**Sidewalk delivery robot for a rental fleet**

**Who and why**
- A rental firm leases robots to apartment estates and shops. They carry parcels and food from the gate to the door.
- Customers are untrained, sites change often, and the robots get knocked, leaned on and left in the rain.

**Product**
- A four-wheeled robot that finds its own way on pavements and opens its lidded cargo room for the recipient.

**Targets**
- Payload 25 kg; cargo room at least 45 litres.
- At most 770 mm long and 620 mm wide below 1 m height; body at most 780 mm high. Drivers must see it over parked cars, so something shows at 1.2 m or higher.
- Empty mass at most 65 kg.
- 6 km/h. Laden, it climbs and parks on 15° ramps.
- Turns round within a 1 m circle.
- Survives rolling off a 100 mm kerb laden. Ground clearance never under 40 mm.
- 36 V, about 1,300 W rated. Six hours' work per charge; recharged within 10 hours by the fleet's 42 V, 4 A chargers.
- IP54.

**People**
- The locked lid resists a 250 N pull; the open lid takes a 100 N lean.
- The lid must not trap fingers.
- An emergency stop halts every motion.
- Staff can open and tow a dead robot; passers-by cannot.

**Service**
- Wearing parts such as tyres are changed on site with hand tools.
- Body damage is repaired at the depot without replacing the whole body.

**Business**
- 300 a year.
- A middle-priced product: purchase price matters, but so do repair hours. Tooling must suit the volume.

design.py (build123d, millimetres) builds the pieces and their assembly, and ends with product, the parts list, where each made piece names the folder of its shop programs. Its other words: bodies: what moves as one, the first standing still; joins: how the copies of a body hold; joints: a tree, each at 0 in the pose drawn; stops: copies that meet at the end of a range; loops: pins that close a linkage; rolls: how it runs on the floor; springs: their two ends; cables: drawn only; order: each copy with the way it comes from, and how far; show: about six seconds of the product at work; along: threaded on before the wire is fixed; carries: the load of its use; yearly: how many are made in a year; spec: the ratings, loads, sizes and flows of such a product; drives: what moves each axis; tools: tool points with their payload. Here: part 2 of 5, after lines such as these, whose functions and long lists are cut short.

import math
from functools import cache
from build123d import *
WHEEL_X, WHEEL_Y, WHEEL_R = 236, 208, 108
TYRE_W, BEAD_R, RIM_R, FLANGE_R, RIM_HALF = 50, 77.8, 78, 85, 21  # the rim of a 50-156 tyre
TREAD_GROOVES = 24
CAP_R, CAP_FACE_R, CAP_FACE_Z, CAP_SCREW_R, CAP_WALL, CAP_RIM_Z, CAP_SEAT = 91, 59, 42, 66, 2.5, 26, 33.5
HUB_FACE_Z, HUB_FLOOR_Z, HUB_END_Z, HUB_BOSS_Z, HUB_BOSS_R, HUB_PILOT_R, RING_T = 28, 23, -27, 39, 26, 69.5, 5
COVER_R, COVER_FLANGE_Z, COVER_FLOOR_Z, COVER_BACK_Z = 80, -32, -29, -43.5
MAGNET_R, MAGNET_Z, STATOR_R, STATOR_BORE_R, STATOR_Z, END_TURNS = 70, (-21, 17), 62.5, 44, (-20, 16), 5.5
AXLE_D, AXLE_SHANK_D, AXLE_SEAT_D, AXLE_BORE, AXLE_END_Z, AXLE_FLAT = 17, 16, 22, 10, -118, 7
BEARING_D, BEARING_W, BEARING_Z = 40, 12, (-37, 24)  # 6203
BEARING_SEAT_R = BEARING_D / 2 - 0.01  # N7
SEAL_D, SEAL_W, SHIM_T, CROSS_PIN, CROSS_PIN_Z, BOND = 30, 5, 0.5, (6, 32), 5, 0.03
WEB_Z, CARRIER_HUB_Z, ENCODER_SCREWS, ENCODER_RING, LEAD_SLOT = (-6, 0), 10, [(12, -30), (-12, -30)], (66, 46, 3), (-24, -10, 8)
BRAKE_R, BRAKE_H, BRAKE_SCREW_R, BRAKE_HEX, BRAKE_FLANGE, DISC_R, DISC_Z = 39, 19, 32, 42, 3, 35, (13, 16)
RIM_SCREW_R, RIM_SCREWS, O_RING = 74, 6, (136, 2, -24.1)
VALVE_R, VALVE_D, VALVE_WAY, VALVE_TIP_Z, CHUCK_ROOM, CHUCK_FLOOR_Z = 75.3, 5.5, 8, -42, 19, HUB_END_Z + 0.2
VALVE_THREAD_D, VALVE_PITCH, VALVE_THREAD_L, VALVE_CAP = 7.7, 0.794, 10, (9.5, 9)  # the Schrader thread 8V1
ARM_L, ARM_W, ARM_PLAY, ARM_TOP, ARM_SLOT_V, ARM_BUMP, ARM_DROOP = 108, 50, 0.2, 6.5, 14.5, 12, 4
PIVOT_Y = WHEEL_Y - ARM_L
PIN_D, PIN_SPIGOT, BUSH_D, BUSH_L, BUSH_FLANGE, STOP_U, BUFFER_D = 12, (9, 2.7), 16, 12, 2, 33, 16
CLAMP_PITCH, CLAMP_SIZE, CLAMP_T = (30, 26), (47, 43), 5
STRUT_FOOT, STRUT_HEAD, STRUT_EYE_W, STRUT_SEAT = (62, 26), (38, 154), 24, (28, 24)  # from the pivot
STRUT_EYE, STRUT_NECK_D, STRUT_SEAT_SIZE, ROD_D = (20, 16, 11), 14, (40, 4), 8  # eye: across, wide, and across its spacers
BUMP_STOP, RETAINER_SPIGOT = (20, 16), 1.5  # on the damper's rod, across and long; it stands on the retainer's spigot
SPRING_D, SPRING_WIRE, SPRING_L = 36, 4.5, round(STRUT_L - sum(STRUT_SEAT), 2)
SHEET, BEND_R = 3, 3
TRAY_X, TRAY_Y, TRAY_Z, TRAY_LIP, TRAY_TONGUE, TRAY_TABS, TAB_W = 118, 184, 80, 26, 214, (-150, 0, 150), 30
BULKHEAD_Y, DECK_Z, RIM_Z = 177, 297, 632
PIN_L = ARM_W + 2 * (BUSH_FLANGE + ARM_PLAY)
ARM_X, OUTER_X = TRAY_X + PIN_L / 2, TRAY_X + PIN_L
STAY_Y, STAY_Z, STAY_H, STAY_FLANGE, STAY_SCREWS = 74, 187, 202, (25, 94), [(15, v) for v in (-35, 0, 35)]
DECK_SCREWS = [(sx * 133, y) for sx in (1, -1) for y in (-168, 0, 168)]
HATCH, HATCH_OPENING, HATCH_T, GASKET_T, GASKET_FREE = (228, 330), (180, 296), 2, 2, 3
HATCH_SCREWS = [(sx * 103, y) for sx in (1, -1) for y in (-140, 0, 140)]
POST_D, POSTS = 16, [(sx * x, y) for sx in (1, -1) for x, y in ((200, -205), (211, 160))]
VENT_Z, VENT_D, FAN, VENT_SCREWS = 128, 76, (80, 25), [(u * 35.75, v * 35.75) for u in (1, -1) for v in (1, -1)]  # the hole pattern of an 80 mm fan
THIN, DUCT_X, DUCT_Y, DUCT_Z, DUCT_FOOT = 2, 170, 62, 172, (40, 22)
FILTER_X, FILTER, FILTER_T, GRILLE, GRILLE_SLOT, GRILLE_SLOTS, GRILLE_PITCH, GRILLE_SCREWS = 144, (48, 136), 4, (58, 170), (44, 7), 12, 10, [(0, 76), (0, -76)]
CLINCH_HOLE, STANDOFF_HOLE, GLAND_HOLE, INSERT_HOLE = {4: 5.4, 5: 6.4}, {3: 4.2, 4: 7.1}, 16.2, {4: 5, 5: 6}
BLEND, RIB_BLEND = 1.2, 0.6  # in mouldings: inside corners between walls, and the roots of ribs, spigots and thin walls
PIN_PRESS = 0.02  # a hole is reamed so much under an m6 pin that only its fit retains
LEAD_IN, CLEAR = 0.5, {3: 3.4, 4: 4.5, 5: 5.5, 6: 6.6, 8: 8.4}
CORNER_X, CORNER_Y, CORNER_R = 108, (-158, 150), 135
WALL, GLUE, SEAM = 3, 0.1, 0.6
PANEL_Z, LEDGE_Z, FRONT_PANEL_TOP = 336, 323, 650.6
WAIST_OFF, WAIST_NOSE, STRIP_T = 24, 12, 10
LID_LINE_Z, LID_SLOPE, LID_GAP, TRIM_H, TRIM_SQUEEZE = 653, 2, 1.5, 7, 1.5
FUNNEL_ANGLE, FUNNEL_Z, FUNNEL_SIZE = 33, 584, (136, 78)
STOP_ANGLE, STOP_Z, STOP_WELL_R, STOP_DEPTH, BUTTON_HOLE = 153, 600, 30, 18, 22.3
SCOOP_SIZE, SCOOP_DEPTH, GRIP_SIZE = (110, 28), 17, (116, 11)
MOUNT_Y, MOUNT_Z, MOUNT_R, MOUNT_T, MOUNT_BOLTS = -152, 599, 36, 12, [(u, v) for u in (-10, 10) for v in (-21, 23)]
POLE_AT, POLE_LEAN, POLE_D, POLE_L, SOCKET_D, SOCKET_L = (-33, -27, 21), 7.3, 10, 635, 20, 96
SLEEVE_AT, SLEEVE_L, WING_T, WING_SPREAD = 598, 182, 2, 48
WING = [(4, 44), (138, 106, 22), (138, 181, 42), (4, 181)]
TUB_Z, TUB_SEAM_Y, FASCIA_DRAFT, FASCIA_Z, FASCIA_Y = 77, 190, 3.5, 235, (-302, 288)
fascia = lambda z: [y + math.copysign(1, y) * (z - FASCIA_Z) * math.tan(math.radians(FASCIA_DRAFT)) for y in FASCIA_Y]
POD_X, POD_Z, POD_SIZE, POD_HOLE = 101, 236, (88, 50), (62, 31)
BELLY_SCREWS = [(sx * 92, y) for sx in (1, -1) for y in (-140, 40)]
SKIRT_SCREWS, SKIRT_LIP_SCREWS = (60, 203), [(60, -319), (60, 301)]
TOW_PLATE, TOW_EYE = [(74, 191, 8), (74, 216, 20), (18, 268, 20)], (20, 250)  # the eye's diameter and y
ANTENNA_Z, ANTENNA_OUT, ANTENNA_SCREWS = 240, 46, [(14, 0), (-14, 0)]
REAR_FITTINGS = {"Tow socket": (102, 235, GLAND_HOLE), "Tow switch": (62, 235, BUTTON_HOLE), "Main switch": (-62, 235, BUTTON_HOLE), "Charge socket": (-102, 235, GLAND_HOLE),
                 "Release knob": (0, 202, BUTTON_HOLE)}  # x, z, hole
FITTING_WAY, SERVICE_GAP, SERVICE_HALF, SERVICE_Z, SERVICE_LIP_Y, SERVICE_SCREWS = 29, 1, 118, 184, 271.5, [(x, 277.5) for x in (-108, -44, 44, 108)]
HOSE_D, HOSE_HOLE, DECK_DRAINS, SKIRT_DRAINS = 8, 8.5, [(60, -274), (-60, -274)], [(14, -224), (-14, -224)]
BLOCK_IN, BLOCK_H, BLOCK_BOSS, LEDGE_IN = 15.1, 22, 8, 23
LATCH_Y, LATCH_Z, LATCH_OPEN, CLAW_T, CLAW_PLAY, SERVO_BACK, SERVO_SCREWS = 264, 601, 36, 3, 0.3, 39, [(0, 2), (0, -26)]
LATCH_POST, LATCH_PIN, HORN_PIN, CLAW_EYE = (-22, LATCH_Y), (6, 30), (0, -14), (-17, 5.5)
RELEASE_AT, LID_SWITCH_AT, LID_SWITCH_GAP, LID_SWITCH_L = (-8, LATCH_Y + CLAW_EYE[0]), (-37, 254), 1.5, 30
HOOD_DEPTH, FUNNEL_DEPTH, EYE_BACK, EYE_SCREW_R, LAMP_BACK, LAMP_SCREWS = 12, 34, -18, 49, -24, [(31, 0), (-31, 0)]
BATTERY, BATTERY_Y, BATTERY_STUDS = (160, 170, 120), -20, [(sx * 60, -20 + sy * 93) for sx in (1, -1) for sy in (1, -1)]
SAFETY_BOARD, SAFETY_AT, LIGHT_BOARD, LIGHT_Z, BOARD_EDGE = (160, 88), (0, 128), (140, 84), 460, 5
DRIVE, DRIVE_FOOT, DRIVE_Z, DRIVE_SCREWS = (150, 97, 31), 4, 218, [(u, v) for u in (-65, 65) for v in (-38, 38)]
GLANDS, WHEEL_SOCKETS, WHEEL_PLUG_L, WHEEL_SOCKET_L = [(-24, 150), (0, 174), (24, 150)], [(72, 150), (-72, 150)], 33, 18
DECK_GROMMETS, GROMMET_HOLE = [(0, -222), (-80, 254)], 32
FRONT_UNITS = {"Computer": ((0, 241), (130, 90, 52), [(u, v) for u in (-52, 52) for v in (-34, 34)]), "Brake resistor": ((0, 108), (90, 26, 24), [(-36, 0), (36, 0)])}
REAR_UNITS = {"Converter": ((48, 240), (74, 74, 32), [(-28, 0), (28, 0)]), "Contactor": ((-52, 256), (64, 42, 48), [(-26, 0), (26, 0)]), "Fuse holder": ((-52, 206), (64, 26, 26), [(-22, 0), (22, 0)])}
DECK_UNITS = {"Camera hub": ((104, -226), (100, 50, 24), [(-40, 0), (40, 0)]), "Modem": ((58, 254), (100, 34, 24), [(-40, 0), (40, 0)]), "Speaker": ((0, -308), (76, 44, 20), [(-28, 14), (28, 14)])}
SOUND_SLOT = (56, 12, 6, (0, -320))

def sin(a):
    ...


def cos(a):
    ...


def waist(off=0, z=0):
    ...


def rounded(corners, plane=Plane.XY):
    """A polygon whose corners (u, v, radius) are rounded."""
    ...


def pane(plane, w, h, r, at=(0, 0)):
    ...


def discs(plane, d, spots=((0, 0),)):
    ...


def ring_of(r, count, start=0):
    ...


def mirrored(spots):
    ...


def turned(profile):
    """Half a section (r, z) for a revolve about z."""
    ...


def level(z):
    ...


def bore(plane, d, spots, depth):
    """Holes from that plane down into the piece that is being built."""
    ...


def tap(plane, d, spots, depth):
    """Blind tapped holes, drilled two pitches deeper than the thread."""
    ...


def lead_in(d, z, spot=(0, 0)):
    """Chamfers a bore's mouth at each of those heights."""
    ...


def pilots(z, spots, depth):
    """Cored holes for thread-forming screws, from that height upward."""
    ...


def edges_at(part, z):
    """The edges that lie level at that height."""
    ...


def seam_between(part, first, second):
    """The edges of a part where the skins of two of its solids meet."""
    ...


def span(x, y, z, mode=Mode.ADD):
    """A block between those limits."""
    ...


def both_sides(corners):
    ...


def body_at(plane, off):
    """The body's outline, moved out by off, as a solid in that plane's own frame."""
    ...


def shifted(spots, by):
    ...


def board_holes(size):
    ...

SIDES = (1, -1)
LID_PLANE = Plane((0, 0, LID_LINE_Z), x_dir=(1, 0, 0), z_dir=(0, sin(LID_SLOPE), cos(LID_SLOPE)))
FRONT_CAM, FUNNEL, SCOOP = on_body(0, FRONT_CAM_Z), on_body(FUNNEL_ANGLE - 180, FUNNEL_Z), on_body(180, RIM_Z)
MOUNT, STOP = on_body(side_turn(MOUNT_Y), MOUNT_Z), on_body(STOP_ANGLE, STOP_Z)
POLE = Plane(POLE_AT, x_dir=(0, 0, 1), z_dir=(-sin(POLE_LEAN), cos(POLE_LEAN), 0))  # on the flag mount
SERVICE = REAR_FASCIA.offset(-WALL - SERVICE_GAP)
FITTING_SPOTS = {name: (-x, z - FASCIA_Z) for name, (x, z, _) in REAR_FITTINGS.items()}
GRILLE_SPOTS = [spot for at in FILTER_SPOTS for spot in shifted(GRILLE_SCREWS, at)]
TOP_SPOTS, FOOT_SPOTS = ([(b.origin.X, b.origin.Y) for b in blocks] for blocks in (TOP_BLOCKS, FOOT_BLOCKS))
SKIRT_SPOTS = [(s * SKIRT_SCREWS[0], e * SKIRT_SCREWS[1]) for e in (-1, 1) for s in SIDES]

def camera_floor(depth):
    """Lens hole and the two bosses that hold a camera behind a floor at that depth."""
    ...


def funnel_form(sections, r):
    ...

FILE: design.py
def make_camera_funnel():
    (w, h), panel = FUNNEL_SIZE, body_at(FUNNEL, GLUE)
    outside = funnel_form([(4, w - 11.6, h - 11.6, 11.7), (-20, w - 13, h - 13, 11), (-FUNNEL_DEPTH - 2.5, 52, 39, 8)], BLEND + 2.5)
    with BuildPart() as funnel:
        extrude(pane(level(4), w, h, 16), -40)
        add(panel, mode=Mode.SUBTRACT)
        add(outside)
        fillet(seam_between(funnel, panel, outside), RIB_BLEND)  # no larger, to clear the edge of the panel's window
        add(funnel_form([(4, w - 16.6, h - 16.6, 9.2), (-18, w - 18, h - 18, 8.5), (-FUNNEL_DEPTH, 48, 35, 6)], BLEND), mode=Mode.SUBTRACT)
        add(body_at(FUNNEL, 2.1), mode=Mode.INTERSECT)
        camera_floor(FUNNEL_DEPTH)
    return funnel.part


def make_stop_well():
    """Sinks the stop button into the rear corner, with its head proud enough for a palm."""
    r = STOP_WELL_R
    with BuildPart() as well:
        extrude(discs(level(4), 2 * r + 8), -12, taper=-1)
        add(body_at(STOP, GLUE), mode=Mode.SUBTRACT)
        revolve(turned([(0, 4), (r, 4), (r - 1.5, -STOP_DEPTH - WALL, 4), (0, -STOP_DEPTH - WALL)]), Axis.Z)
        revolve(turned([(0, 4), (r - 2.5, 4), (r - 3.8, -STOP_DEPTH, 1.5), (0, -STOP_DEPTH)]), Axis.Z, mode=Mode.SUBTRACT)
        add(body_at(STOP, 2.4), mode=Mode.INTERSECT)
        bore(level(-STOP_DEPTH), BUTTON_HOLE, [(0, 0)], WALL)
    return well.part


SCOOP_TOP = Plane(SCOOP.location.inverse() * LID_PLANE.offset(-LID_GAP - TRIM_H - GLUE).location)


def scoop_well(wall):
    w, h = SCOOP_SIZE
    with BuildPart(mode=Mode.PRIVATE) as well:
        extrude(pane(Plane.XY, w + 2 * wall, 2 * h - 8 + 2 * wall, 14 + wall), 2.5 - wall - SCOOP_DEPTH, taper=3)
        fillet(well.edges().group_by(Axis.Z)[0], BLEND + wall)
    return well.part


def make_finger_scoop():
    """It is open upward to the lid's grip: the rim plate and the edge strip pass in front of it."""
    (w, h), behind, well = SCOOP_SIZE, body_at(SCOOP, -WALL - GLUE - 2.5), scoop_well(2.5)
    with BuildPart() as scoop:
        extrude(pane(Plane.XY, w + 16, 2 * h + 8, 20), -SCOOP_DEPTH)  # flange for bonding
        add(behind, mode=Mode.SUBTRACT)
        add(well)
        fillet(seam_between(scoop, behind, well), BLEND)
        split(bisect_by=Plane((0, -0.5, 0), z_dir=(0, cos(1), -sin(1))), keep=Keep.BOTTOM)
        add(well)
        add(scoop_well(0), mode=Mode.SUBTRACT)
        split(bisect_by=SCOOP_TOP, keep=Keep.BOTTOM)
        add(body_at(SCOOP, -WALL - GLUE), mode=Mode.INTERSECT)
    return scoop.part


POD_H, POD_FLOOR, POD_GROOVE_Z, TRANSDUCERS = 13, 8, 10.1, [(14, 0), (-14, 0)]


def make_sensor_pod():
    (w, h), (hw, hh) = POD_SIZE, POD_HOLE
    oval = lambda z, w, h: pane(level(z), w, h, h / 2)
    with BuildPart() as pod:
        extrude(oval(0, w, h), POD_H, taper=24)
        fillet(pod.edges().group_by(Axis.Z)[-1], 2)
        extrude(oval(0, w - 4.4, h - 4.4), POD_GROOVE_Z, taper=24, mode=Mode.SUBTRACT)
        extrude(oval(POD_H - 1, hw + 6.2, hh + 4.2), 1 - POD_H + POD_FLOOR - 2, taper=8)
        extrude(oval(POD_FLOOR - 2, hw - 0.4, hh - 0.4), 2 - POD_FLOOR - WALL, taper=1)
        extrude(oval(POD_FLOOR - 2, hw - 4.4, hh - 4.4), 2 - POD_FLOOR - WALL, taper=-1, mode=Mode.SUBTRACT)
        extrude(oval(POD_FLOOR, hw + 1, hh - 1), POD_H, taper=-12, mode=Mode.SUBTRACT)
        for z, r in ((POD_FLOOR, BLEND), (POD_FLOOR - 2, RIB_BLEND), (POD_GROOVE_Z, RIB_BLEND)):
            fillet(edges_at(pod, z), r)
        bore(level(POD_FLOOR), 16.3, TRANSDUCERS, 2)
    return pod.part


def make_panel_block():
    """Bonded to a panel in a jig that holds it by its hole; z runs along its screw, y points at the panel."""
    reach, r = BLOCK_IN - WALL - GLUE / 2, CORNER_R - WALL - 1
    with BuildPart() as block:
        with BuildSketch() as back:
            with Locations((0, reach - r)):
                Circle(r)
                Circle(r - 2.8, mode=Mode.SUBTRACT)
            Rectangle(28, 30, mode=Mode.INTERSECT)
        extrude(amount=BLOCK_H, taper=1)
        extrude(rounded([(-13, reach - 2), (-5, -6, 4), (5, -6, 4), (13, reach - 2)]), 2.5)
        extrude(discs(Plane.XY, 10), BLOCK_BOSS, taper=1)
        extrude(rounded([(-1, 3), (1, 3), (1, reach - 1), (-1, reach - 1)]), 7, taper=1)
        extrude(discs(Plane.XY, INSERT_HOLE[4] - 0.08), BLOCK_BOSS, taper=-0.6, mode=Mode.SUBTRACT)
    return block.part


POLE_FOOT, GRUB_Z, WEB_L, MOUNT_RIB, MOUNT_BOSS, MOUNT_BACK, CELL_R = 3, 14, 70, (110, 2), 12, -8, 1.7
MOUNT_RIBS = [*[(*MOUNT_RIB, (0, v)) for v in (MOUNT_BOLTS[0][1], 0, MOUNT_BOLTS[1][1])], *[(*MOUNT_RIB[::-1], (u, 0)) for u, _ in MOUNT_BOLTS[::2]]]
SOCKET_PLAN = Plane(POLE.from_local_coords((0, 0, WEB_L / 2 - 0.5)), x_dir=POLE.z_dir, z_dir=(0, 0, 1))
WEB_END = Plane(POLE.from_local_coords((0, 0, WEB_L)), z_dir=POLE.z_dir * cos(10) - Vector(0, 0, sin(10)))


def mount_plate(wall, z=MOUNT_BACK):
    r, ear = MOUNT_R - wall, POLE_AT[0] - 7 + wall
    return rounded([(ear, 10 - r, 10 - wall), (-14, -r, 30 - wall), (r, -r, r - 0.5), (r, r, r - 0.5), (ear, r, 10 - wall)], level(z))


def mount_core(plan, floor, blend):
    """The cells that ribs and bosses leave of a plan, from behind up to a floor. All but the narrow chinks at the rim have round corners."""
    with BuildSketch(mode=Mode.PRIVATE) as cells:
        add(plan)
        for w, h, at in MOUNT_RIBS:
            with Locations(at):
                Rectangle(w, h, mode=Mode.SUBTRACT)
        with Locations(*MOUNT_BOLTS):
            Circle(MOUNT_BOSS / 2, mode=Mode.SUBTRACT)
    chinks = cells.faces().filter_by(lambda cell: cell.bounding_box().size.Y < 7)
    with BuildPart(mode=Mode.PRIVATE) as core:
        with BuildSketch(level(MOUNT_BACK)):
            for cell in cells.faces() - chinks:
                add(Face(cell.outer_wire().offset_2d(-CELL_R).offset_2d(CELL_R)))
        extrude(amount=floor - MOUNT_BACK, taper=1)
        fillet(edges_at(core, floor), blend)
        for chink in chinks:
            extrude(chink.moved(Pos(0, 0, MOUNT_BACK)), floor - MOUNT_BACK, taper=1)
    return core.part


def make_flag_mount():
    """Ribs tie the socket and the rim to four bosses: it bears the 85 to 100 N on the flag at which the robot tips."""
    r, face = SOCKET_D / 2, MOUNT_T - POLE_AT[2]
    with BuildPart() as mount:
        extrude(pane(SOCKET_PLAN, WEB_L + 2, SOCKET_D + 0.2, 1), -30, taper=-1)  # a hollow web under the socket
        split(bisect_by=WEB_END, keep=Keep.BOTTOM)
        extrude(mount_plate(0), MOUNT_T - MOUNT_BACK, taper=2)
        with BuildPart():  # the plate's face sweeps up into the web, which hands it the flag's moment
            extrude(rounded([(face - 1, 0), (face + 4, 0), (face + 4, r), (face, r + 0.4, 1.5), (face, r + 4), (face - 1, r + 4)], POLE.offset(-0.5)), WEB_L)
            extrude(mount_plate(0), 30, taper=2, mode=Mode.INTERSECT)
        add(body_at(MOUNT, 0), mode=Mode.SUBTRACT)
        add(mount_core(mount_plate(3.3, 0), MOUNT_T - 3, BLEND), mode=Mode.SUBTRACT)  # plate and web are cored from behind
        add(mount_core(pane(SOCKET_PLAN.offset(-POLE_AT[2]), WEB_L + 20, SOCKET_D - 4.4, 0.5, (12, 0)), POLE_AT[2] - r + 2.6, RIB_BLEND), mode=Mode.SUBTRACT)
        add(revolve(turned([(0, -0.6), (r, 0), (r, SOCKET_L - 1), (0, SOCKET_L)]), Axis.Z, mode=Mode.PRIVATE).moved(POLE.location))
        extrude(discs(GRUB, 10), -7, taper=-2)
        extrude(discs(POLE.offset(POLE_FOOT), POLE_D + 0.2), SOCKET_L, taper=-0.5, mode=Mode.SUBTRACT)
        extrude(discs(level(-1), INSERT_HOLE[5] + 0.08, MOUNT_BOLTS), 9, taper=0.6, mode=Mode.SUBTRACT)
        extrude(discs(GRUB, INSERT_HOLE[4] + 0.04), -8, taper=0.6, mode=Mode.SUBTRACT)
    return mount.part


GRUB = Plane(POLE.from_local_coords((POLE_D / 2 + 6, 0, GRUB_Z)), z_dir=(0, 0, 1))


BACKING_W, BACKING_H, BACKING_T, BACKING_BOND, BACKING_Z = 42, 18, 2, 0.2, (PANEL_Z + 9, RIM_Z - 1)


def make_mount_backing():
    """A channel that takes the flag's moment to the panel's upper and lower edges."""
    w, t, leg = BACKING_W / 2, BACKING_T, BACKING_T - BACKING_H
    section = [(w, leg), (w, t, 2 * t), (-w, t, 2 * t), (-w, leg), (t - w, leg), (t - w, 0, t), (w - t, 0, t), (w - t, leg)]
    with BuildPart() as channel:
        extrude(rounded(section, Plane((0, BACKING_Z[0] - MOUNT_Z, 0), x_dir=(1, 0, 0), z_dir=(0, -1, 0))), BACKING_Z[1] - BACKING_Z[0], dir=(0, 1, 0))
        bore(level(t), CLEAR[5], MOUNT_BOLTS, t)
    return channel.part


SLEEVE_SIDE, SLEEVE_BORE = [(7, 0), (9.5, 44), (9.5, 104), (8, 108), (8, SLEEVE_L - 1.5), (6.5, SLEEVE_L)], (POLE_D + 0.2, POLE_FOOT + POLE_L - SLEEVE_AT)
WING_PLANES = [Plane((0, 0, 0), x_dir=(sin(a), cos(a), 0), z_dir=(cos(a), -sin(a), 0)) for a in (WING_SPREAD, -WING_SPREAD)]


def make_flag_sleeve():
    with BuildPart() as sleeve:
        revolve(turned([(0, 0), *SLEEVE_SIDE, (0, SLEEVE_L)]), Axis.Z)
        revolve(turned([(0, 0), (SLEEVE_BORE[0] / 2, 0), (SLEEVE_BORE[0] / 2, SLEEVE_BORE[1]), (0, SLEEVE_BORE[1] + 3)]), Axis.Z, mode=Mode.SUBTRACT)
        for plane in WING_PLANES:
            extrude(rounded([(WING[0][0], WING[0][1] - 1.5), (12, WING[0][1] - 1.5), (12, SLEEVE_L + 1), (WING[0][0], SLEEVE_L + 1)], plane), WING_T / 2 + GLUE, both=True, mode=Mode.SUBTRACT)
    return sleeve.part


def make_flag_wing():
    with BuildPart() as wing:
        extrude(rounded(WING), WING_T)
    return wing.part


ANTENNA_SEAT = Plane((0, 16, ANTENNA_OUT), x_dir=(1, 0, 0), z_dir=(0, cos(FASCIA_DRAFT), -sin(FASCIA_DRAFT)))  # on its mount


def antenna_shell():
    def form(wall):
        return loft([pane(level(z), w - 2 * wall, h - 2 * wall, 8 - wall, (0, v)) for z, w, h, v in ((0, 44.6, 32.6, 0), (12, 44, 32, 0), (ANTENNA_OUT + 11 - wall, 24, 26, 2))], ruled=True, mode=Mode.PRIVATE)

    with BuildPart() as mount:
        add(form(0))
        with BuildPart(mode=Mode.SUBTRACT) as core:  # cored from behind
            add(form(2.4))
            fillet(core.edges().group_by(Axis.Z)[-1], BLEND)
            extrude(discs(Plane.XY, 5.2, ANTENNA_SCREWS), ANTENNA_OUT + 6, taper=-0.6, mode=Mode.SUBTRACT)
        pilots(0, ANTENNA_SCREWS, 24)
    return mount.part


def make_antenna_mount():
    with BuildPart() as mount:
        add(antenna_shell())
        bore(ANTENNA_SEAT.offset(2), 10.2, [(0, 0)], 10)
    return mount.part


# ================================================================ Motor wheel; z is the axle and points outward
def make_wheel_cover():
    rim_z, seat = CAP_RIM_Z, CAP_SEAT
    outer = [(CAP_R, rim_z), (CAP_R - 0.3, 30, 2), (CAP_FACE_R + 4, 37.5, 6), (CAP_FACE_R, CAP_FACE_Z, 6), (0, CAP_FACE_Z)]
    inner = [(0, CAP_FACE_Z - CAP_WALL), (CAP_FACE_R - 1.2, CAP_FACE_Z - CAP_WALL, 6 - CAP_WALL), (CAP_FACE_R + 2.7, 35.3), (CAP_R - 2.5, 28, BLEND), (CAP_R - 2.3, rim_z)]
    spots = ring_of(CAP_SCREW_R, 3, 90)
    with BuildPart() as cover:
        revolve(turned(outer + inner), Axis.Z)
        revolve(turned([(HUB_BOSS_R + 0.4, 34), (HUB_BOSS_R + 1.7, 34), (HUB_BOSS_R + 1.8, 40), (HUB_BOSS_R + 0.3, 40)]), Axis.Z)  # pilot
        fillet(edges_at(cover, CAP_FACE_Z - CAP_WALL).sort_by(SortBy.RADIUS)[:2], RIB_BLEND)
        extrude(discs(level(HUB_FACE_Z), 7.6, spots), 4, taper=-1)
        extrude(discs(level(HUB_FACE_Z + 4), 10, spots), 6, taper=-1)
        revolve(turned([*outer, (0, rim_z)]), Axis.Z, mode=Mode.INTERSECT)
        extrude(discs(level(seat), 6.4, spots), 8, taper=-1, mode=Mode.SUBTRACT)
        extrude(discs(level(seat), CLEAR[3], spots), HUB_FACE_Z - seat, taper=1, mode=Mode.SUBTRACT)
    return cover.part


HUB_OUTSIDE = [(0, HUB_BOSS_Z), (HUB_BOSS_R - 1, HUB_BOSS_Z), (HUB_BOSS_R, HUB_BOSS_Z - 1), (HUB_BOSS_R, HUB_FACE_Z + 1), (HUB_BOSS_R + 1, HUB_FACE_Z), (HUB_PILOT_R - 0.5, HUB_FACE_Z), (HUB_PILOT_R, HUB_FACE_Z - 0.5),
               (HUB_PILOT_R, RIM_HALF), (RIM_R - 0.8, RIM_HALF), (RIM_R, RIM_HALF - 0.8), (RIM_R, -RIM_HALF)]
HUB_RIM = [(FLANGE_R, -RIM_HALF), (FLANGE_R, HUB_END_Z + 1), (FLANGE_R - 1, HUB_END_Z)]
HUB_BORE = [(MAGNET_R + 0.6, HUB_END_Z), (MAGNET_R, HUB_END_Z + 1), (MAGNET_R, MAGNET_Z[1]), (64, MAGNET_Z[1]), (61, HUB_FLOOR_Z),
            (BEARING_D / 2 + 0.5, HUB_FLOOR_Z), (BEARING_SEAT_R, HUB_FLOOR_Z + 0.5), (BEARING_SEAT_R, BEARING_Z[1] + BEARING_W), (17, BEARING_Z[1] + BEARING_W), (17, HUB_BOSS_Z - 2), (0, HUB_BOSS_Z - 2)]
RIM_SPOTS, DISC_SPOTS, BRAKE_SPOTS, RIM_TAP, CAP_TAP = ring_of(RIM_SCREW_R, RIM_SCREWS), ring_of(BRAKE_SCREW_R, 3, 30), ring_of(BRAKE_SCREW_R, 3, 90), 9, 7.5
HUB_MOUTH = Plane((0, 0, HUB_END_Z), x_dir=(1, 0, 0), z_dir=(0, 0, -1))
VALVE_BED, VALVE_WAY_Z = Plane((0, VALVE_WAY / 2 - VALVE_R, 0), x_dir=(0, 0, 1), z_dir=(0, -1, 0)), (0.5 - RIM_HALF, RIM_HALF + VALVE_WAY)


def make_hub():
    """The valve lies in a channel of the rim's bed, under the rim tape and the inner bead, and slides in and out with the tyre."""
    a, b = VALVE_WAY_Z
    with BuildPart() as hub:
        revolve(turned(HUB_OUTSIDE + HUB_RIM + HUB_BORE), Axis.Z)
        extrude(pane(VALVE_BED, b - a, VALVE_WAY, VALVE_WAY / 2, ((a + b) / 2, 0)), 10, mode=Mode.SUBTRACT)
        bore(HUB_MOUTH, VALVE_WAY, [(0, VALVE_R)], 10)
        tap(HUB_MOUTH, 4, RIM_SPOTS, RIM_TAP)
        tap(level(RIM_HALF), 4, RIM_SPOTS, RIM_TAP)
        tap(level(HUB_FACE_Z), 3, ring_of(CAP_SCREW_R, 3, 90), CAP_TAP)
        bore(level(HUB_FACE_Z), CLEAR[3], DISC_SPOTS, HUB_FACE_Z - HUB_FLOOR_Z)
    return hub.part


def make_rim_ring():
    """The outer flange, under the wheel cover: without it the tyre slides off, while the motor stays shut and on the robot."""
    with BuildPart() as ring:
        extrude(discs(Plane.XY, 2 * FLANGE_R), RING_T)
        bore(level(RING_T), 2 * HUB_PILOT_R + 0.4, [(0, 0)], RING_T)
        bore(level(RING_T), CLEAR[4], RIM_SPOTS, RING_T)
    return ring.part


SPIGOT_R, SPIGOT_Z, O_GROOVE, SEAT_MOUTH_Z = MAGNET_R - 0.03, MAGNET_Z[0] - 0.5, (MAGNET_R - 1.6, 2.65), BEARING_Z[0] + BEARING_W
COVER_SEAL = [(13, COVER_BACK_Z + SEAL_W), (SEAL_D / 2, COVER_BACK_Z + SEAL_W), (SEAL_D / 2, COVER_BACK_Z + 0.8), (SEAL_D / 2 + 0.4, COVER_BACK_Z)]
COVER_BACK = [(30, COVER_BACK_Z), (62, COVER_FLANGE_Z - 2), (67, COVER_FLANGE_Z), (COVER_R - 1, COVER_FLANGE_Z), (COVER_R, COVER_FLANGE_Z + 1)]
COVER_SPIGOT = [(COVER_R, HUB_END_Z), (SPIGOT_R, HUB_END_Z), (SPIGOT_R, SPIGOT_Z - 0.5), (SPIGOT_R - 0.5, SPIGOT_Z)]
COVER_RECESS = (ENCODER_RING[1] / 2 - 0.1, 64)
COVER_BORE = [(COVER_RECESS[1], SPIGOT_Z), (COVER_RECESS[1], SEAT_MOUTH_Z), (BEARING_D / 2 + 0.5, SEAT_MOUTH_Z), (BEARING_SEAT_R, SEAT_MOUTH_Z - 0.5), (BEARING_SEAT_R, BEARING_Z[0] - SHIM_T), (13, BEARING_Z[0] - SHIM_T)]


def make_motor_cover():
    """Its flange is cut away round the valve, which so stands 15 free for a pump's chuck; the valve is turned to the bottom, where it lies under the tub."""
    low, high = O_RING[2] - O_GROOVE[1] / 2, O_RING[2] + O_GROOVE[1] / 2
    with BuildPart() as cover:
        revolve(turned(COVER_SEAL + COVER_BACK + COVER_SPIGOT + COVER_BORE), Axis.Z)
        revolve(turned([(O_GROOVE[0], low), (MAGNET_R, low), (MAGNET_R, high), (O_GROOVE[0], high)]), Axis.Z, mode=Mode.SUBTRACT)
        with BuildSketch(level(COVER_FLOOR_Z)):
            Circle(COVER_RECESS[1])
            Circle(COVER_RECESS[0], mode=Mode.SUBTRACT)
        extrude(amount=SEAT_MOUTH_Z - COVER_FLOOR_Z, mode=Mode.SUBTRACT)  # room for the windings and their leads
        bore(level(HUB_END_Z), CLEAR[4], RIM_SPOTS, 6)
        bore(level(CHUCK_FLOOR_Z), CHUCK_ROOM, [(0, -VALVE_R)], 8)
    return cover.part


JOURNAL_R, SHANK_R, SEAT_R, COLLAR_R = AXLE_D / 2 - 0.005, AXLE_SHANK_D / 2, AXLE_SEAT_D / 2 + 0.025, 12.5  # journals g6: the inner rings stand still under the load, and slide on
AXLE_INNER = [(SHANK_R - 0.6, AXLE_END_Z), (SHANK_R, AXLE_END_Z + 1), (SHANK_R, COVER_BACK_Z - 7), (JOURNAL_R, COVER_BACK_Z - 3), (JOURNAL_R, SEAT_MOUTH_Z), (11, SEAT_MOUTH_Z), (11, WEB_Z[0] - 3), (COLLAR_R, WEB_Z[0] - 3)]
AXLE_OUTER = [(COLLAR_R, WEB_Z[0]), (SEAT_R, WEB_Z[0]), (SEAT_R, CARRIER_HUB_Z + 1), (10.7, CARRIER_HUB_Z + 2), (10.7, BEARING_Z[1]), (JOURNAL_R, BEARING_Z[1]), (JOURNAL_R, BEARING_Z[1] + BEARING_W - 0.6), (JOURNAL_R - 0.6, BEARING_Z[1] + BEARING_W)]
AXLE_FLAT_Z = [ARM_X - WHEEL_X + s * (CLAMP_SIZE[1] / 2 + 0.2) for s in (-1, 1)]
AXLE_BORE_L, LEAD_HOLE, CROSS_HOLE = 102, Plane((0, -12, -19), z_dir=(0, -1, 0)), Plane((0, 0, CROSS_PIN_Z), z_dir=(1, 0, 0))


def make_axle():
    """Bearing and seal pass over the thinner shank and its flat untouched. The clamp lies between the flat's two shoulders, and so keeps the wheel on."""
    with BuildPart() as axle:
        revolve(turned([(0, AXLE_END_Z), *AXLE_INNER, *AXLE_OUTER, (0, AXLE_OUTER[-1][1])]), Axis.Z)
        revolve(turned([(0, AXLE_END_Z), (AXLE_BORE / 2, AXLE_END_Z), (AXLE_BORE / 2, AXLE_END_Z + AXLE_BORE_L), (0, AXLE_END_Z + AXLE_BORE_L + 3)]), Axis.Z, mode=Mode.SUBTRACT)
        span((-10, 10), (AXLE_FLAT, 10), AXLE_FLAT_Z, Mode.SUBTRACT)
        a, b, w = LEAD_SLOT
        extrude(pane(Plane((0, 0, (a + b) / 2), x_dir=(0, 0, 1), z_dir=(0, 1, 0)), b - a, w, w / 2), 14, mode=Mode.SUBTRACT)
        bore(LEAD_HOLE, w, [(0, 0)], 12)
        bore(CROSS_HOLE.offset(12), CROSS_PIN[0], [(0, 0)], 24)
    return axle.part


def make_potting():
    """Fills the axle round the leads: it seals the motor, and keeps the leads off the steel's edges."""
    with BuildPart() as potting:
        extrude(discs(level(AXLE_END_Z), AXLE_BORE), AXLE_BORE_L)
        extrude(discs(level(LEAD_SLOT[0]), AXLE_SEAT_D), LEAD_SLOT[1] - LEAD_SLOT[0])
        add(make_axle(), mode=Mode.SUBTRACT)
    return potting.part


CARRIER_R = STATOR_BORE_R - BOND
CARRIER_POCKET, BRAKE_LEAD = (17, 40), (-22, -8)
CARRIER_OUTSIDE = [(CARRIER_R - 0.6, STATOR_Z[1]), (CARRIER_R, STATOR_Z[1] - 1), (CARRIER_R, STATOR_Z[0]), (CARRIER_R + 1.5, STATOR_Z[0]), (CARRIER_R + 1.5, STATOR_Z[0] - 2)]
CARRIER_BACK = [(41, STATOR_Z[0] - 2), (41, WEB_Z[0] - 1), (40, WEB_Z[0]), (AXLE_SEAT_D / 2 + 0.5, WEB_Z[0]), (AXLE_SEAT_D / 2, WEB_Z[0] + 0.5)]
CARRIER_FRONT = [(AXLE_SEAT_D / 2, CARRIER_HUB_Z), (CARRIER_POCKET[1] - 1, CARRIER_HUB_Z), (CARRIER_POCKET[1] - 1, STATOR_Z[1])]


def make_stator_carrier():
    with BuildPart() as carrier:
        revolve(turned(CARRIER_OUTSIDE + CARRIER_BACK + CARRIER_FRONT), Axis.Z)
        with BuildSketch(level(WEB_Z[1])):
            Circle(CARRIER_POCKET[1])
            Circle(CARRIER_POCKET[0], mode=Mode.SUBTRACT)
        extrude(amount=STATOR_Z[1] - WEB_Z[1], mode=Mode.SUBTRACT)
        for d, spots in ((CLEAR[3], BRAKE_SPOTS), (3, ENCODER_SCREWS), (5, [BRAKE_LEAD])):
            bore(level(WEB_Z[1]), d, spots, WEB_Z[1] - WEB_Z[0])
        bore(CROSS_HOLE.offset(STATOR_BORE_R), CROSS_PIN[0], [(0, 0)], STATOR_BORE_R + CARRIER_POCKET[0] + 2)
    return carrier.part


def tube(outer, inner, z0, z1):
    """A plain ring of those diameters: a bought ring, sleeve or spacer."""
    with BuildPart() as ring:
        revolve(turned([(inner / 2, z0), (outer / 2, z0), (outer / 2, z1), (inner / 2, z1)]), Axis.Z)
    return ring.part


def make_stator():
    """Eighteen wound teeth on a laminated yoke."""
    with BuildPart() as stator:
        with BuildSketch(level(STATOR_Z[0])):
            Circle(STATOR_R)
            Circle(STATOR_BORE_R, mode=Mode.SUBTRACT)
            with PolarLocations(STATOR_R - 6, 18, 10):
                Rectangle(14, 2.4, mode=Mode.SUBTRACT)
        extrude(amount=STATOR_Z[1] - STATOR_Z[0])
        with BuildSketch(level(STATOR_Z[0] - END_TURNS)), PolarLocations(53.5, 18):
            RectangleRounded(11, 13, 3)
        extrude(amount=STATOR_Z[1] - STATOR_Z[0] + 2 * END_TURNS)
    return stator.part


def make_magnet_ring():
    """Twenty magnets in a steel ring."""
    with BuildPart() as rotor:
        with BuildSketch(level(MAGNET_Z[0])):
            Circle(MAGNET_R - BOND)
            Circle(STATOR_R + 0.6, mode=Mode.SUBTRACT)
            with PolarLocations(STATOR_R + 1.6, 20):
                Rectangle(4, 2.5, mode=Mode.SUBTRACT)
        extrude(amount=MAGNET_Z[1] - MAGNET_Z[0])
    return rotor.part


def make_brake_magnet():
    """Coil, springs, pressure plate and end plate in one unit, whose air gap its maker has set."""
    bore_r, clear, (low, high) = CARRIER_POCKET[0] + 1, 0.6 * BRAKE_HEX, (DISC_Z[0] - 0.1, DISC_Z[1] + 0.1)
    with BuildPart() as brake:
        revolve(turned([(bore_r, WEB_Z[1]), (BRAKE_R, WEB_Z[1]), (BRAKE_R, BRAKE_H), (clear, BRAKE_H), (clear, high), (DISC_R + 0.5, high), (DISC_R + 0.5, low), (clear, low), (clear, CARRIER_HUB_Z), (bore_r, CARRIER_HUB_Z)]), Axis.Z)
        bore(level(WEB_Z[1] + 8), 3, BRAKE_SPOTS, 8)
    return brake.part


def make_brake_disc():
    """Lined on both faces; it floats along the hexagon, so that no size of the wheel enters the air gap."""
    with BuildPart() as disc:
        extrude(discs(level(DISC_Z[0]), 2 * DISC_R), DISC_Z[1] - DISC_Z[0])
        extrude(hexagon(DISC_Z[0], BRAKE_HEX + 0.1), DISC_Z[1] - DISC_Z[0], mode=Mode.SUBTRACT)
    return disc.part

def make_brake_hub():
    """Its pilot also shuts the outer bearing in."""
    flange, tip = HUB_FLOOR_Z - BRAKE_FLANGE, CARRIER_HUB_Z + 1
    with BuildPart() as hub:
        extrude(hexagon(tip, BRAKE_HEX), flange - tip)
        chamfer(hub.edges().group_by(Axis.Z)[0], 1)
        extrude(discs(level(flange), 2 * BRAKE_SCREW_R + 10), BRAKE_FLANGE)
        extrude(discs(level(HUB_FLOOR_Z), BEARING_D - 0.1), BEARING_Z[1] - HUB_FLOOR_Z)
        bore(level(BEARING_Z[1]), 34, [(0, 0)], BEARING_Z[1] - tip)
        bore(level(HUB_FLOOR_Z), 3, DISC_SPOTS, BRAKE_FLANGE)
    return hub.part


def make_encoder_head():
    with BuildPart() as head:
        extrude(pane(level(WEB_Z[0]), 32, 10, 4, (0, ENCODER_SCREWS[0][1])), -3)
        span((-8, 8), (-35, -21), (COVER_FLOOR_Z + ENCODER_RING[2] + 1, WEB_Z[0]))
        bore(level(WEB_Z[0]), CLEAR[3], ENCODER_SCREWS, 3)
    return head.part


def tyre_section(under):
    with BuildSketch(Plane.XZ) as section:
        with BuildLine():
            half, shoulder = TYRE_W / 2 - under, WHEEL_R - 15
            ThreePointArc((shoulder, half), (WHEEL_R - under, 0), (shoulder, -half))
            Polyline((shoulder, -half), (FLANGE_R + 3, 0.5 - half), (FLANGE_R + 0.5, -RIM_HALF), (BEAD_R, -RIM_HALF), (BEAD_R, RIM_HALF), (FLANGE_R + 0.5, RIM_HALF), (FLANGE_R + 3, half - 0.5), (shoulder, half))
        make_face()
    return section.sketch


AIR_R = RIM_R + 2


def make_tyre():
    with BuildPart() as tyre:
        revolve(tyre_section(0), Axis.Z)
        with BuildPart(mode=Mode.SUBTRACT):
            for s in SIDES:
                with PolarLocations(WHEEL_R - 4, TREAD_GROOVES, 90 / TREAD_GROOVES * s), Locations(Location((0, 0, s * 12.5), (-s * 42, 0, 0))):
                    Box(16, 2.2, 27)
            revolve(tyre_section(1.8), Axis.Z, mode=Mode.SUBTRACT)
        revolve(turned([(WHEEL_R - 1.8, -1), (WHEEL_R + 1, -1), (WHEEL_R + 1, 1), (WHEEL_R - 1.8, 1)]), Axis.Z, mode=Mode.SUBTRACT)
        revolve(turned([(AIR_R, -17, 4), (WHEEL_R - 14, -19, 6), (WHEEL_R - 4, 0, 18), (WHEEL_R - 14, 19, 6), (AIR_R, 17, 4)]), Axis.Z, mode=Mode.SUBTRACT)
        bore(Plane.XZ.offset(AIR_R + 1), VALVE_D, [(0, 0)], 5)  # the valve's foot in the tube, midway between the beads
    return tyre.part


def make_valve():
    """An angled Schrader stem, open from the tube's air room to the core in its tip."""
    with BuildPart() as valve:
        extrude(discs(level(VALVE_TIP_Z), VALVE_THREAD_D, [(0, -VALVE_R)]), VALVE_THREAD_L)
        for d, tip, mode in ((VALVE_D, VALVE_TIP_Z + 1, Mode.ADD), (3, VALVE_TIP_Z + 8, Mode.SUBTRACT)):
            with BuildLine(Plane.YZ) as way:
                FilletPolyline((-AIR_R, 0), (-VALVE_R, 0), (-VALVE_R, tip), radius=3.1)
            sweep(discs(Plane.XZ.offset(AIR_R), d), way.line, mode=mode)
    return valve.part


def make_valve_cap():
    d, length = VALVE_CAP
    with BuildPart() as cap:
        revolve(turned([(0, 1.5), (d / 2, 1.5, 1.4), (d / 2, 1.5 - length), (VALVE_THREAD_D / 2, 1.5 - length), (VALVE_THREAD_D / 2, 0), (0, 0)]), Axis.Z)
    return cap.part


def make_o_ring():
    with BuildPart() as ring:
        Torus((O_RING[0] + O_RING[1]) / 2, O_RING[1] / 2)
    return ring.part


# ================================================================ Suspension; x runs from the pivot to the wheel, y is up
ARM_SIDE = [(-14, -14, 13), (STOP_U, -22, 30), (85, -14.5, 30), (ARM_L + 12, -14.5, 8), (ARM_L + 23, -6, 4), (ARM_L + 23, ARM_TOP), (80, ARM_TOP, 7.5), (72, 37, 10), (53, 37, 10), (45, 14, 8), (-14, 14, 13)]
CLAMP_SPOTS = [(u * CLAMP_PITCH[0] / 2, v * CLAMP_PITCH[1] / 2) for u in SIDES for v in SIDES]
ARM_SEAT = Plane((ARM_L, ARM_TOP, 0), x_dir=(1, 0, 0), z_dir=(0, 1, 0))
ARM_BORES, CLAMP_TAP, STOP_PLAY = [(BUSH_D, (0, 0)), (8, STRUT_FOOT)], 12, 0.3


def arm_side():
    with BuildSketch() as side:
        add(rounded(ARM_SIDE))
        with Locations((ARM_L, 10)):
            SlotCenterToCenter(20, AXLE_SHANK_D + 0.04, rotation=90, mode=Mode.SUBTRACT)
        spare = math.degrees(STOP_PLAY / STOP_U)
        SlotArc(CenterArc((0, 0), STOP_U, spare - ARM_BUMP, ARM_BUMP + ARM_DROOP - 2 * spare, mode=Mode.PRIVATE), BUFFER_D + 2 * STOP_PLAY, mode=Mode.SUBTRACT)
    return side.sketch


def make_swing_arm():
    with BuildPart() as arm:
        extrude(arm_side(), ARM_W / 2, both=True)
        span((0, ARM_L), (ARM_SLOT_V, 50), (-STRUT_EYE_W / 2 - 0.3, STRUT_EYE_W / 2 + 0.3), Mode.SUBTRACT)
        for d, spot in ARM_BORES:
            bore(level(ARM_W / 2), d, [spot], ARM_W)
            lead_in(d, (-ARM_W / 2, ARM_W / 2), spot)
        tap(ARM_SEAT, 6, CLAMP_SPOTS, CLAMP_TAP)
    return arm.part


def make_axle_clamp():
    with BuildPart() as clamp:
        extrude(pane(Plane.XY, *CLAMP_SIZE, 4), CLAMP_T)
        bore(level(CLAMP_T), CLEAR[6], CLAMP_SPOTS, CLAMP_T)
    return clamp.part


PIN_R, PIN_END_R, PIN_TAP, TOMMY_HOLE = PIN_D / 2 - 0.02, PIN_SPIGOT[0] / 2 - 0.01, 14, Plane((PIN_D / 2, 0, PIN_L / 2), z_dir=(1, 0, 0))
PIN_END = [(PIN_END_R - 0.4, -PIN_SPIGOT[1]), (PIN_END_R, 0.4 - PIN_SPIGOT[1]), (PIN_END_R, 0), (PIN_R - 0.3, 0), (PIN_R, 0.5)]


def make_pivot_pin():
    """Its spigots sit in reamed holes and take the shear; a tommy bar holds it while the first screw is tightened."""
    with BuildPart() as pin:
        revolve(turned([(0, -PIN_SPIGOT[1]), *PIN_END, *[(r, PIN_L - z) for r, z in PIN_END[::-1]], (0, PIN_L + PIN_SPIGOT[1])]), Axis.Z)
        tap(level(PIN_L + PIN_SPIGOT[1]), 6, [(0, 0)], PIN_TAP)
        tap(Plane.YX.offset(PIN_SPIGOT[1]), 6, [(0, 0)], PIN_TAP)
        bore(TOMMY_HOLE, 3, [(0, 0)], PIN_D)
    return pin.part


STRUT_SPACER_L = (PIN_L - STRUT_EYE_W) / 2 - 0.1


def make_strut_spacer():
    with BuildPart() as spacer:
        extrude(discs(Plane.XY, 14), STRUT_SPACER_L)
        chamfer(spacer.edges().filter_by(GeomType.CIRCLE), 0.4)
        bore(level(STRUT_SPACER_L), 8.2, [(0, 0)], STRUT_SPACER_L)
    return spacer.part


def flanged_bush(inner, outer, length, flange_d, flange):
    with BuildPart() as bush:
        revolve(turned([(inner / 2, flange), (flange_d / 2, flange), (flange_d / 2, 0), (outer / 2, 0), (outer / 2, -length), (inner / 2, -length)]), Axis.Z)
    return bush.part


def damper_end(profile):
    """An eye that passes the spring's bore, on a neck with that half section along z."""
    across, wide, spacer = STRUT_EYE
    extrude(discs(Plane.YZ, across), wide / 2, both=True)
    extrude(discs(Plane.YZ, spacer), STRUT_EYE_W / 2, both=True)
    revolve(turned([(0, 6), (STRUT_NECK_D / 2, 6), *profile, (0, profile[-1][1])]), Axis.Z)
    extrude(discs(Plane.YZ, 8.06), STRUT_EYE_W, both=True, mode=Mode.SUBTRACT)


DAMPER_D, DAMPER_L, ROD_L = 24, 76, 80  # 136 between the eyes at full length and 114 shut; the arm asks for 134.9 to 117


def make_damper_body():
    (d, t), seat = STRUT_SEAT_SIZE, STRUT_SEAT[1]
    with BuildPart() as body:
        damper_end([(STRUT_NECK_D / 2, seat - t), (d / 2, seat - t, 1), (d / 2, seat), (DAMPER_D / 2, seat), (DAMPER_D / 2, DAMPER_L)])
        bore(level(DAMPER_L), ROD_D + 0.1, [(0, 0)], 46)
    return body.part


def make_damper_rod():
    shoulder = STRUT_SEAT[0] - STRUT_SEAT_SIZE[1]
    with BuildPart() as rod:
        damper_end([(STRUT_NECK_D / 2, shoulder), (ROD_D / 2, shoulder), (ROD_D / 2, ROD_L)])
    return rod.part


def make_bump_stop():
    return tube(BUMP_STOP[0], ROD_D - 0.2, 0, BUMP_STOP[1])


def make_spring_retainer():
    """The spring goes on over the rod's eye, and this slips in under it from the side; the spring then keeps its recess on the rod's shoulder."""
    (d, t), neck, spigot = STRUT_SEAT_SIZE, STRUT_NECK_D / 2 + 0.1, SPRING_D / 2 - SPRING_WIRE - 0.3
    with BuildPart() as retainer:
        revolve(turned([(0, RETAINER_SPIGOT), (spigot, RETAINER_SPIGOT), (spigot, 0), (d / 2, 0), (d / 2, 1.5 - t), (neck + 3, -t - 1.5), (neck, -t - 1.5), (neck, -t), (0, -t)]), Axis.Z)
        extrude(pane(Plane.XY, d, ROD_D + 0.2, ROD_D, (d / 2 - ROD_D / 2 - 0.1, 0)), 2 * t, both=True, mode=Mode.SUBTRACT)
    return retainer.part


def make_strut_spring():
    return tube(SPRING_D, SPRING_D - 2 * SPRING_WIRE, 0, SPRING_L)


# ================================================================ Frame
PIN_SPOTS = [(e * (PIVOT_Y + u), WHEEL_R) for u in (0, STOP_U) for e in (-1, 1)]
HEAD_SPOTS = [(e * (PIVOT_Y + STRUT_HEAD[0]), WHEEL_R + STRUT_HEAD[1]) for e in (-1, 1)]
FLOOR_Z, DECK_TOP, RIM_TOP = TRAY_Z + SHEET, DECK_Z + SHEET, RIM_Z + SHEET


def make_tray_floor():
    with BuildPart() as floor:
        span((-TRAY_X, TRAY_X), (-TRAY_Y, TRAY_Y), (TRAY_Z, FLOOR_Z))
        extrude(pane(level(TRAY_Z), 170, 2 * TRAY_TONGUE, 10), SHEET)
        with Locations(*mirrored([(TRAY_X, y) for y in TRAY_TABS])):
            Box(2 * SHEET, TAB_W + 0.4, 4 * FLOOR_Z, mode=Mode.SUBTRACT)
        for d, spots in ((CLINCH_HOLE[5], BELLY_SCREWS + SKIRT_SPOTS), (5, BATTERY_STUDS), (STANDOFF_HOLE[3], shifted(board_holes(SAFETY_BOARD), SAFETY_AT))):
            bore(level(FLOOR_Z), d, spots, SHEET)
    return floor.part


def make_tray_side():
    """Its tabs sit in the floor's notches for welding; the lip carries the deck."""
    x, r, t = TRAY_X, BEND_R, SHEET
    with BuildPart() as side:
        extrude(rounded([(x, FLOOR_Z), (x, DECK_Z - t, r), (x + TRAY_LIP, DECK_Z - t), (x + TRAY_LIP, DECK_Z), (x - t, DECK_Z, r + t), (x - t, FLOOR_Z)], Plane.XZ), TRAY_Y, both=True)
        for y in TRAY_TABS:
            span((x - t, x), (y - TAB_W / 2, y + TAB_W / 2), (TRAY_Z, FLOOR_Z))
        for d, spots in ((PIN_SPIGOT[0], PIN_SPOTS), (CLEAR[8], HEAD_SPOTS), (VENT_D, [(0, VENT_Z)]), (CLINCH_HOLE[4], shifted(DRIVE_SCREWS, (0, DRIVE_Z))), (5, shifted(VENT_SCREWS, (0, VENT_Z)))):
            bore(Plane.YZ.offset(x), d, spots, t)
        bore(level(DECK_Z), CLINCH_HOLE[5], DECK_SCREWS, t)
    return side.part


def make_air_duct():
    """Welded over a vent of the tray, it stands on the belly round a filter: air comes from the street and goes back there, and none goes round inside the tub."""
    x, y, z, t, (wide, toe) = DUCT_X, DUCT_Y, DUCT_Z, THIN, DUCT_FOOT
    bend, low = 2 * t, TRAY_Z + 0.3  # the corners that the bends leave open are welded shut
    with BuildPart() as duct:
        extrude(rounded([(TRAY_X, y), (x, y, bend), (x, -y, bend), (TRAY_X, -y), (TRAY_X, t - y), (x - t, t - y, t), (x - t, y - t, t), (TRAY_X, y - t)], level(low)), z - low - bend, dir=(0, 0, 1))
        extrude(rounded([(x, low), (x, z, bend), (TRAY_X, z), (TRAY_X, z - t), (x - t, z - t, t), (x - t, low)], Plane.XZ), y - bend, both=True)
        span((TRAY_X, x - bend), (t + 0.2 - y, y - t - 0.2), (z - t, z))
        span((TRAY_X, TRAY_X + wide + t), (-y, y), (low, TRAY_Z + bend), Mode.SUBTRACT)
        for s in SIDES:
            foot = [(y, z - bend), (y - t, z - bend), (y - t, TRAY_Z, bend), (y + toe, TRAY_Z), (y + toe, TRAY_Z + t), (y, TRAY_Z + t, t)]
            extrude(rounded([(s * u, *rest) for u, *rest in foot], Plane.YZ.offset(TRAY_X)), wide, dir=(1, 0, 0))
            span((TRAY_X, x - bend), (s * (y - t), s * y), (z - bend, z - t))
        bore(level(TRAY_Z + t), CLINCH_HOLE[4], GRILLE_SPOTS[:2], t)
    return duct.part


def make_air_grille():
    """Two screws under the robot free it, and the mat with it; the fan passes the same opening."""
    with BuildPart() as grille:
        with BuildSketch():
            RectangleRounded(*GRILLE, 8)
            with GridLocations(1, GRILLE_PITCH, 1, GRILLE_SLOTS):
                SlotOverall(*GRILLE_SLOT, mode=Mode.SUBTRACT)
        extrude(amount=THIN)
        bore(level(THIN), CLEAR[4], GRILLE_SCREWS, THIN)
    return grille.part


def make_towing_eye():
    """Two of the rear skirt's screws fix it to the tray; a strap's hook finds room above it, under the tail's slope."""
    with BuildPart() as eye:
        extrude(rounded(both_sides(TOW_PLATE)), THIN)
        bore(level(THIN), CLEAR[5], SKIRT_SPOTS[2:], THIN)
        bore(level(THIN), TOW_EYE[0], [(0, TOW_EYE[1])], THIN)
    return eye.part


def make_service_panel():
    """It hangs from the deck behind the rear skirt and carries all that is wired, so that the skirt comes off over the fittings' heads."""
    side = lambda z, back: tuple(SERVICE.from_local_coords((0, z - FASCIA_Z, -back)))[1:]
    knee = lambda z, back: (fascia(z)[1] - (WALL + SERVICE_GAP + back) / cos(FASCIA_DRAFT), z)
    section = [side(SERVICE_Z, 0), (*knee(DECK_Z, 0), 2 * THIN), (SERVICE_LIP_Y, DECK_Z), (SERVICE_LIP_Y, DECK_Z - THIN), (*knee(DECK_Z - THIN, THIN), THIN), side(SERVICE_Z, THIN)]
    with BuildPart() as panel:
        extrude(rounded(section, Plane.YZ), SERVICE_HALF, both=True)
        for s in SIDES:
            extrude(pane(SERVICE, SERVICE_HALF, 48, 16, (s * (24 + SERVICE_HALF / 2), SERVICE_Z + 8 - FASCIA_Z)), -THIN, mode=Mode.SUBTRACT)
        extrude(pane(SERVICE, 44, 20, 5, (0, ANTENNA_Z - FASCIA_Z)), -THIN, mode=Mode.SUBTRACT)
        for name, spot in FITTING_SPOTS.items():
            bore(SERVICE, REAR_FITTINGS[name][2], [spot], THIN)
        bore(level(DECK_Z), CLINCH_HOLE[4], SERVICE_SCREWS, THIN)
    return panel.part


def bulkhead(units):
    x = TRAY_X - SHEET
    with BuildPart() as wall:
        span((-x, x), (FLOOR_Z, DECK_Z), (0, SHEET))
        bore(level(SHEET), GLAND_HOLE, GLANDS + WHEEL_SOCKETS, SHEET)
        for at, _, screws in units.values():
            bore(level(SHEET), CLEAR[4], shifted(screws, at), SHEET)
    return wall.part


def make_front_bulkhead():
    return bulkhead(FRONT_UNITS)


def make_rear_bulkhead():
    return bulkhead(REAR_UNITS)


STAY_SPOTS = mirrored(shifted(STAY_SCREWS, (STAY_Y, STAY_Z)))


def make_stay():
    """A shear web that takes the outer plate's load to the tray's floor and lip; x points away from the tray."""
    (w, h), t, root = STAY_FLANGE, SHEET, PIN_L - 12
    with BuildPart() as stay:
        extrude(rounded([(root, 0), (PIN_L, 0, BEND_R + t), (PIN_L, w), (PIN_L - t, w), (PIN_L - t, t, BEND_R), (root, t)]), h / 2, both=True)
        extrude(rounded([(0, -STAY_H / 2), (10, -STAY_H / 2, 5), (root, -h / 2), (root, h / 2), (10, STAY_H / 2, 5), (0, STAY_H / 2)], Plane.XZ), t, dir=(0, 1, 0))
        bore(Plane.YZ.offset(PIN_L), CLINCH_HOLE[5], STAY_SCREWS, t)
    return stay.part


def make_outer_plate():
    """Its ends also keep the strut pins in their arms."""
    (y, z), low, end = HEAD_SPOTS[1], WHEEL_R - 13, PIVOT_Y + STRUT_FOOT[0] + 12
    with BuildPart() as plate:
        extrude(rounded(both_sides([(end, low, 10), (end, low + 65, 30), (y + 14, z + 14, 12)])), SHEET)
        extrude(rounded(both_sides([(STAY_Y - 4, low + 30, 20), (STAY_Y - 4, z - 14, 20)])), SHEET, mode=Mode.SUBTRACT)
        for d, spots in ((CLEAR[5], STAY_SPOTS), (PIN_SPIGOT[0], PIN_SPOTS), (CLEAR[8], HEAD_SPOTS)):
            bore(level(SHEET), d, spots, SHEET)
    return plate.part


def make_deck():
    top = level(DECK_TOP)
    with BuildPart() as deck:
        extrude(waist(-STRIP_T - 0.5, DECK_Z), SHEET)
        for window in ((*HATCH_OPENING, 12), SOUND_SLOT):
            extrude(pane(top, *window), -SHEET, mode=Mode.SUBTRACT)
        for d, spots in ((CLEAR[5], DECK_SCREWS + HINGE_POST_SPOTS), (CLEAR[6], [*POSTS, LATCH_POST]), (CLINCH_HOLE[4], HATCH_SCREWS + mirrored(SKIRT_LIP_SCREWS)), (GROMMET_HOLE, DECK_GROMMETS), (HOSE_HOLE, DECK_DRAINS), (3, [RELEASE_AT]),
                         (STANDOFF_HOLE[4], FOOT_SPOTS), (CLEAR[4], SERVICE_SCREWS), *[(CLEAR[4], shifted(screws, at)) for at, _, screws in DECK_UNITS.values()]):
            bore(top, d, spots, SHEET)
    return deck.part


def make_hatch():
    with BuildPart() as hatch:
        extrude(pane(Plane.XY, *HATCH, 14), HATCH_T)
        bore(level(HATCH_T), CLEAR[4], HATCH_SCREWS, HATCH_T)
    return hatch.part


def make_hatch_gasket():
    """Closed-cell foam at its free thickness; the hatch squeezes it by a third, down to the spacers."""
    with BuildPart() as gasket:
        extrude(pane(Plane.XY, *HATCH, 14), GASKET_FREE)
        extrude(pane(Plane.XY, *HATCH_OPENING, 12), GASKET_FREE, mode=Mode.SUBTRACT)
        bore(level(GASKET_FREE), 8.5, HATCH_SCREWS, GASKET_FREE)
    return gasket.part


POST_L, POST_TAP = RIM_Z - DECK_TOP, 13


def make_post():
    with BuildPart() as post:
        extrude(discs(Plane.XY, POST_D), POST_L)
        tap(level(POST_L), 6, [(0, 0)], POST_TAP)
        tap(Plane.YX, 6, [(0, 0)], POST_TAP)
    return post.part


PIN_HOLE = Plane((POST_D / 2, 0, LATCH_Z - DECK_TOP), z_dir=(1, 0, 0))


def make_latch_post():
    """Carries the claw's pin, so that a pull on the lid goes to the deck and not through the servo."""
    with BuildPart() as post:
        add(make_post())
        bore(PIN_HOLE, LATCH_PIN[0] - PIN_PRESS, [(0, 0)], POST_D)
    return post.part
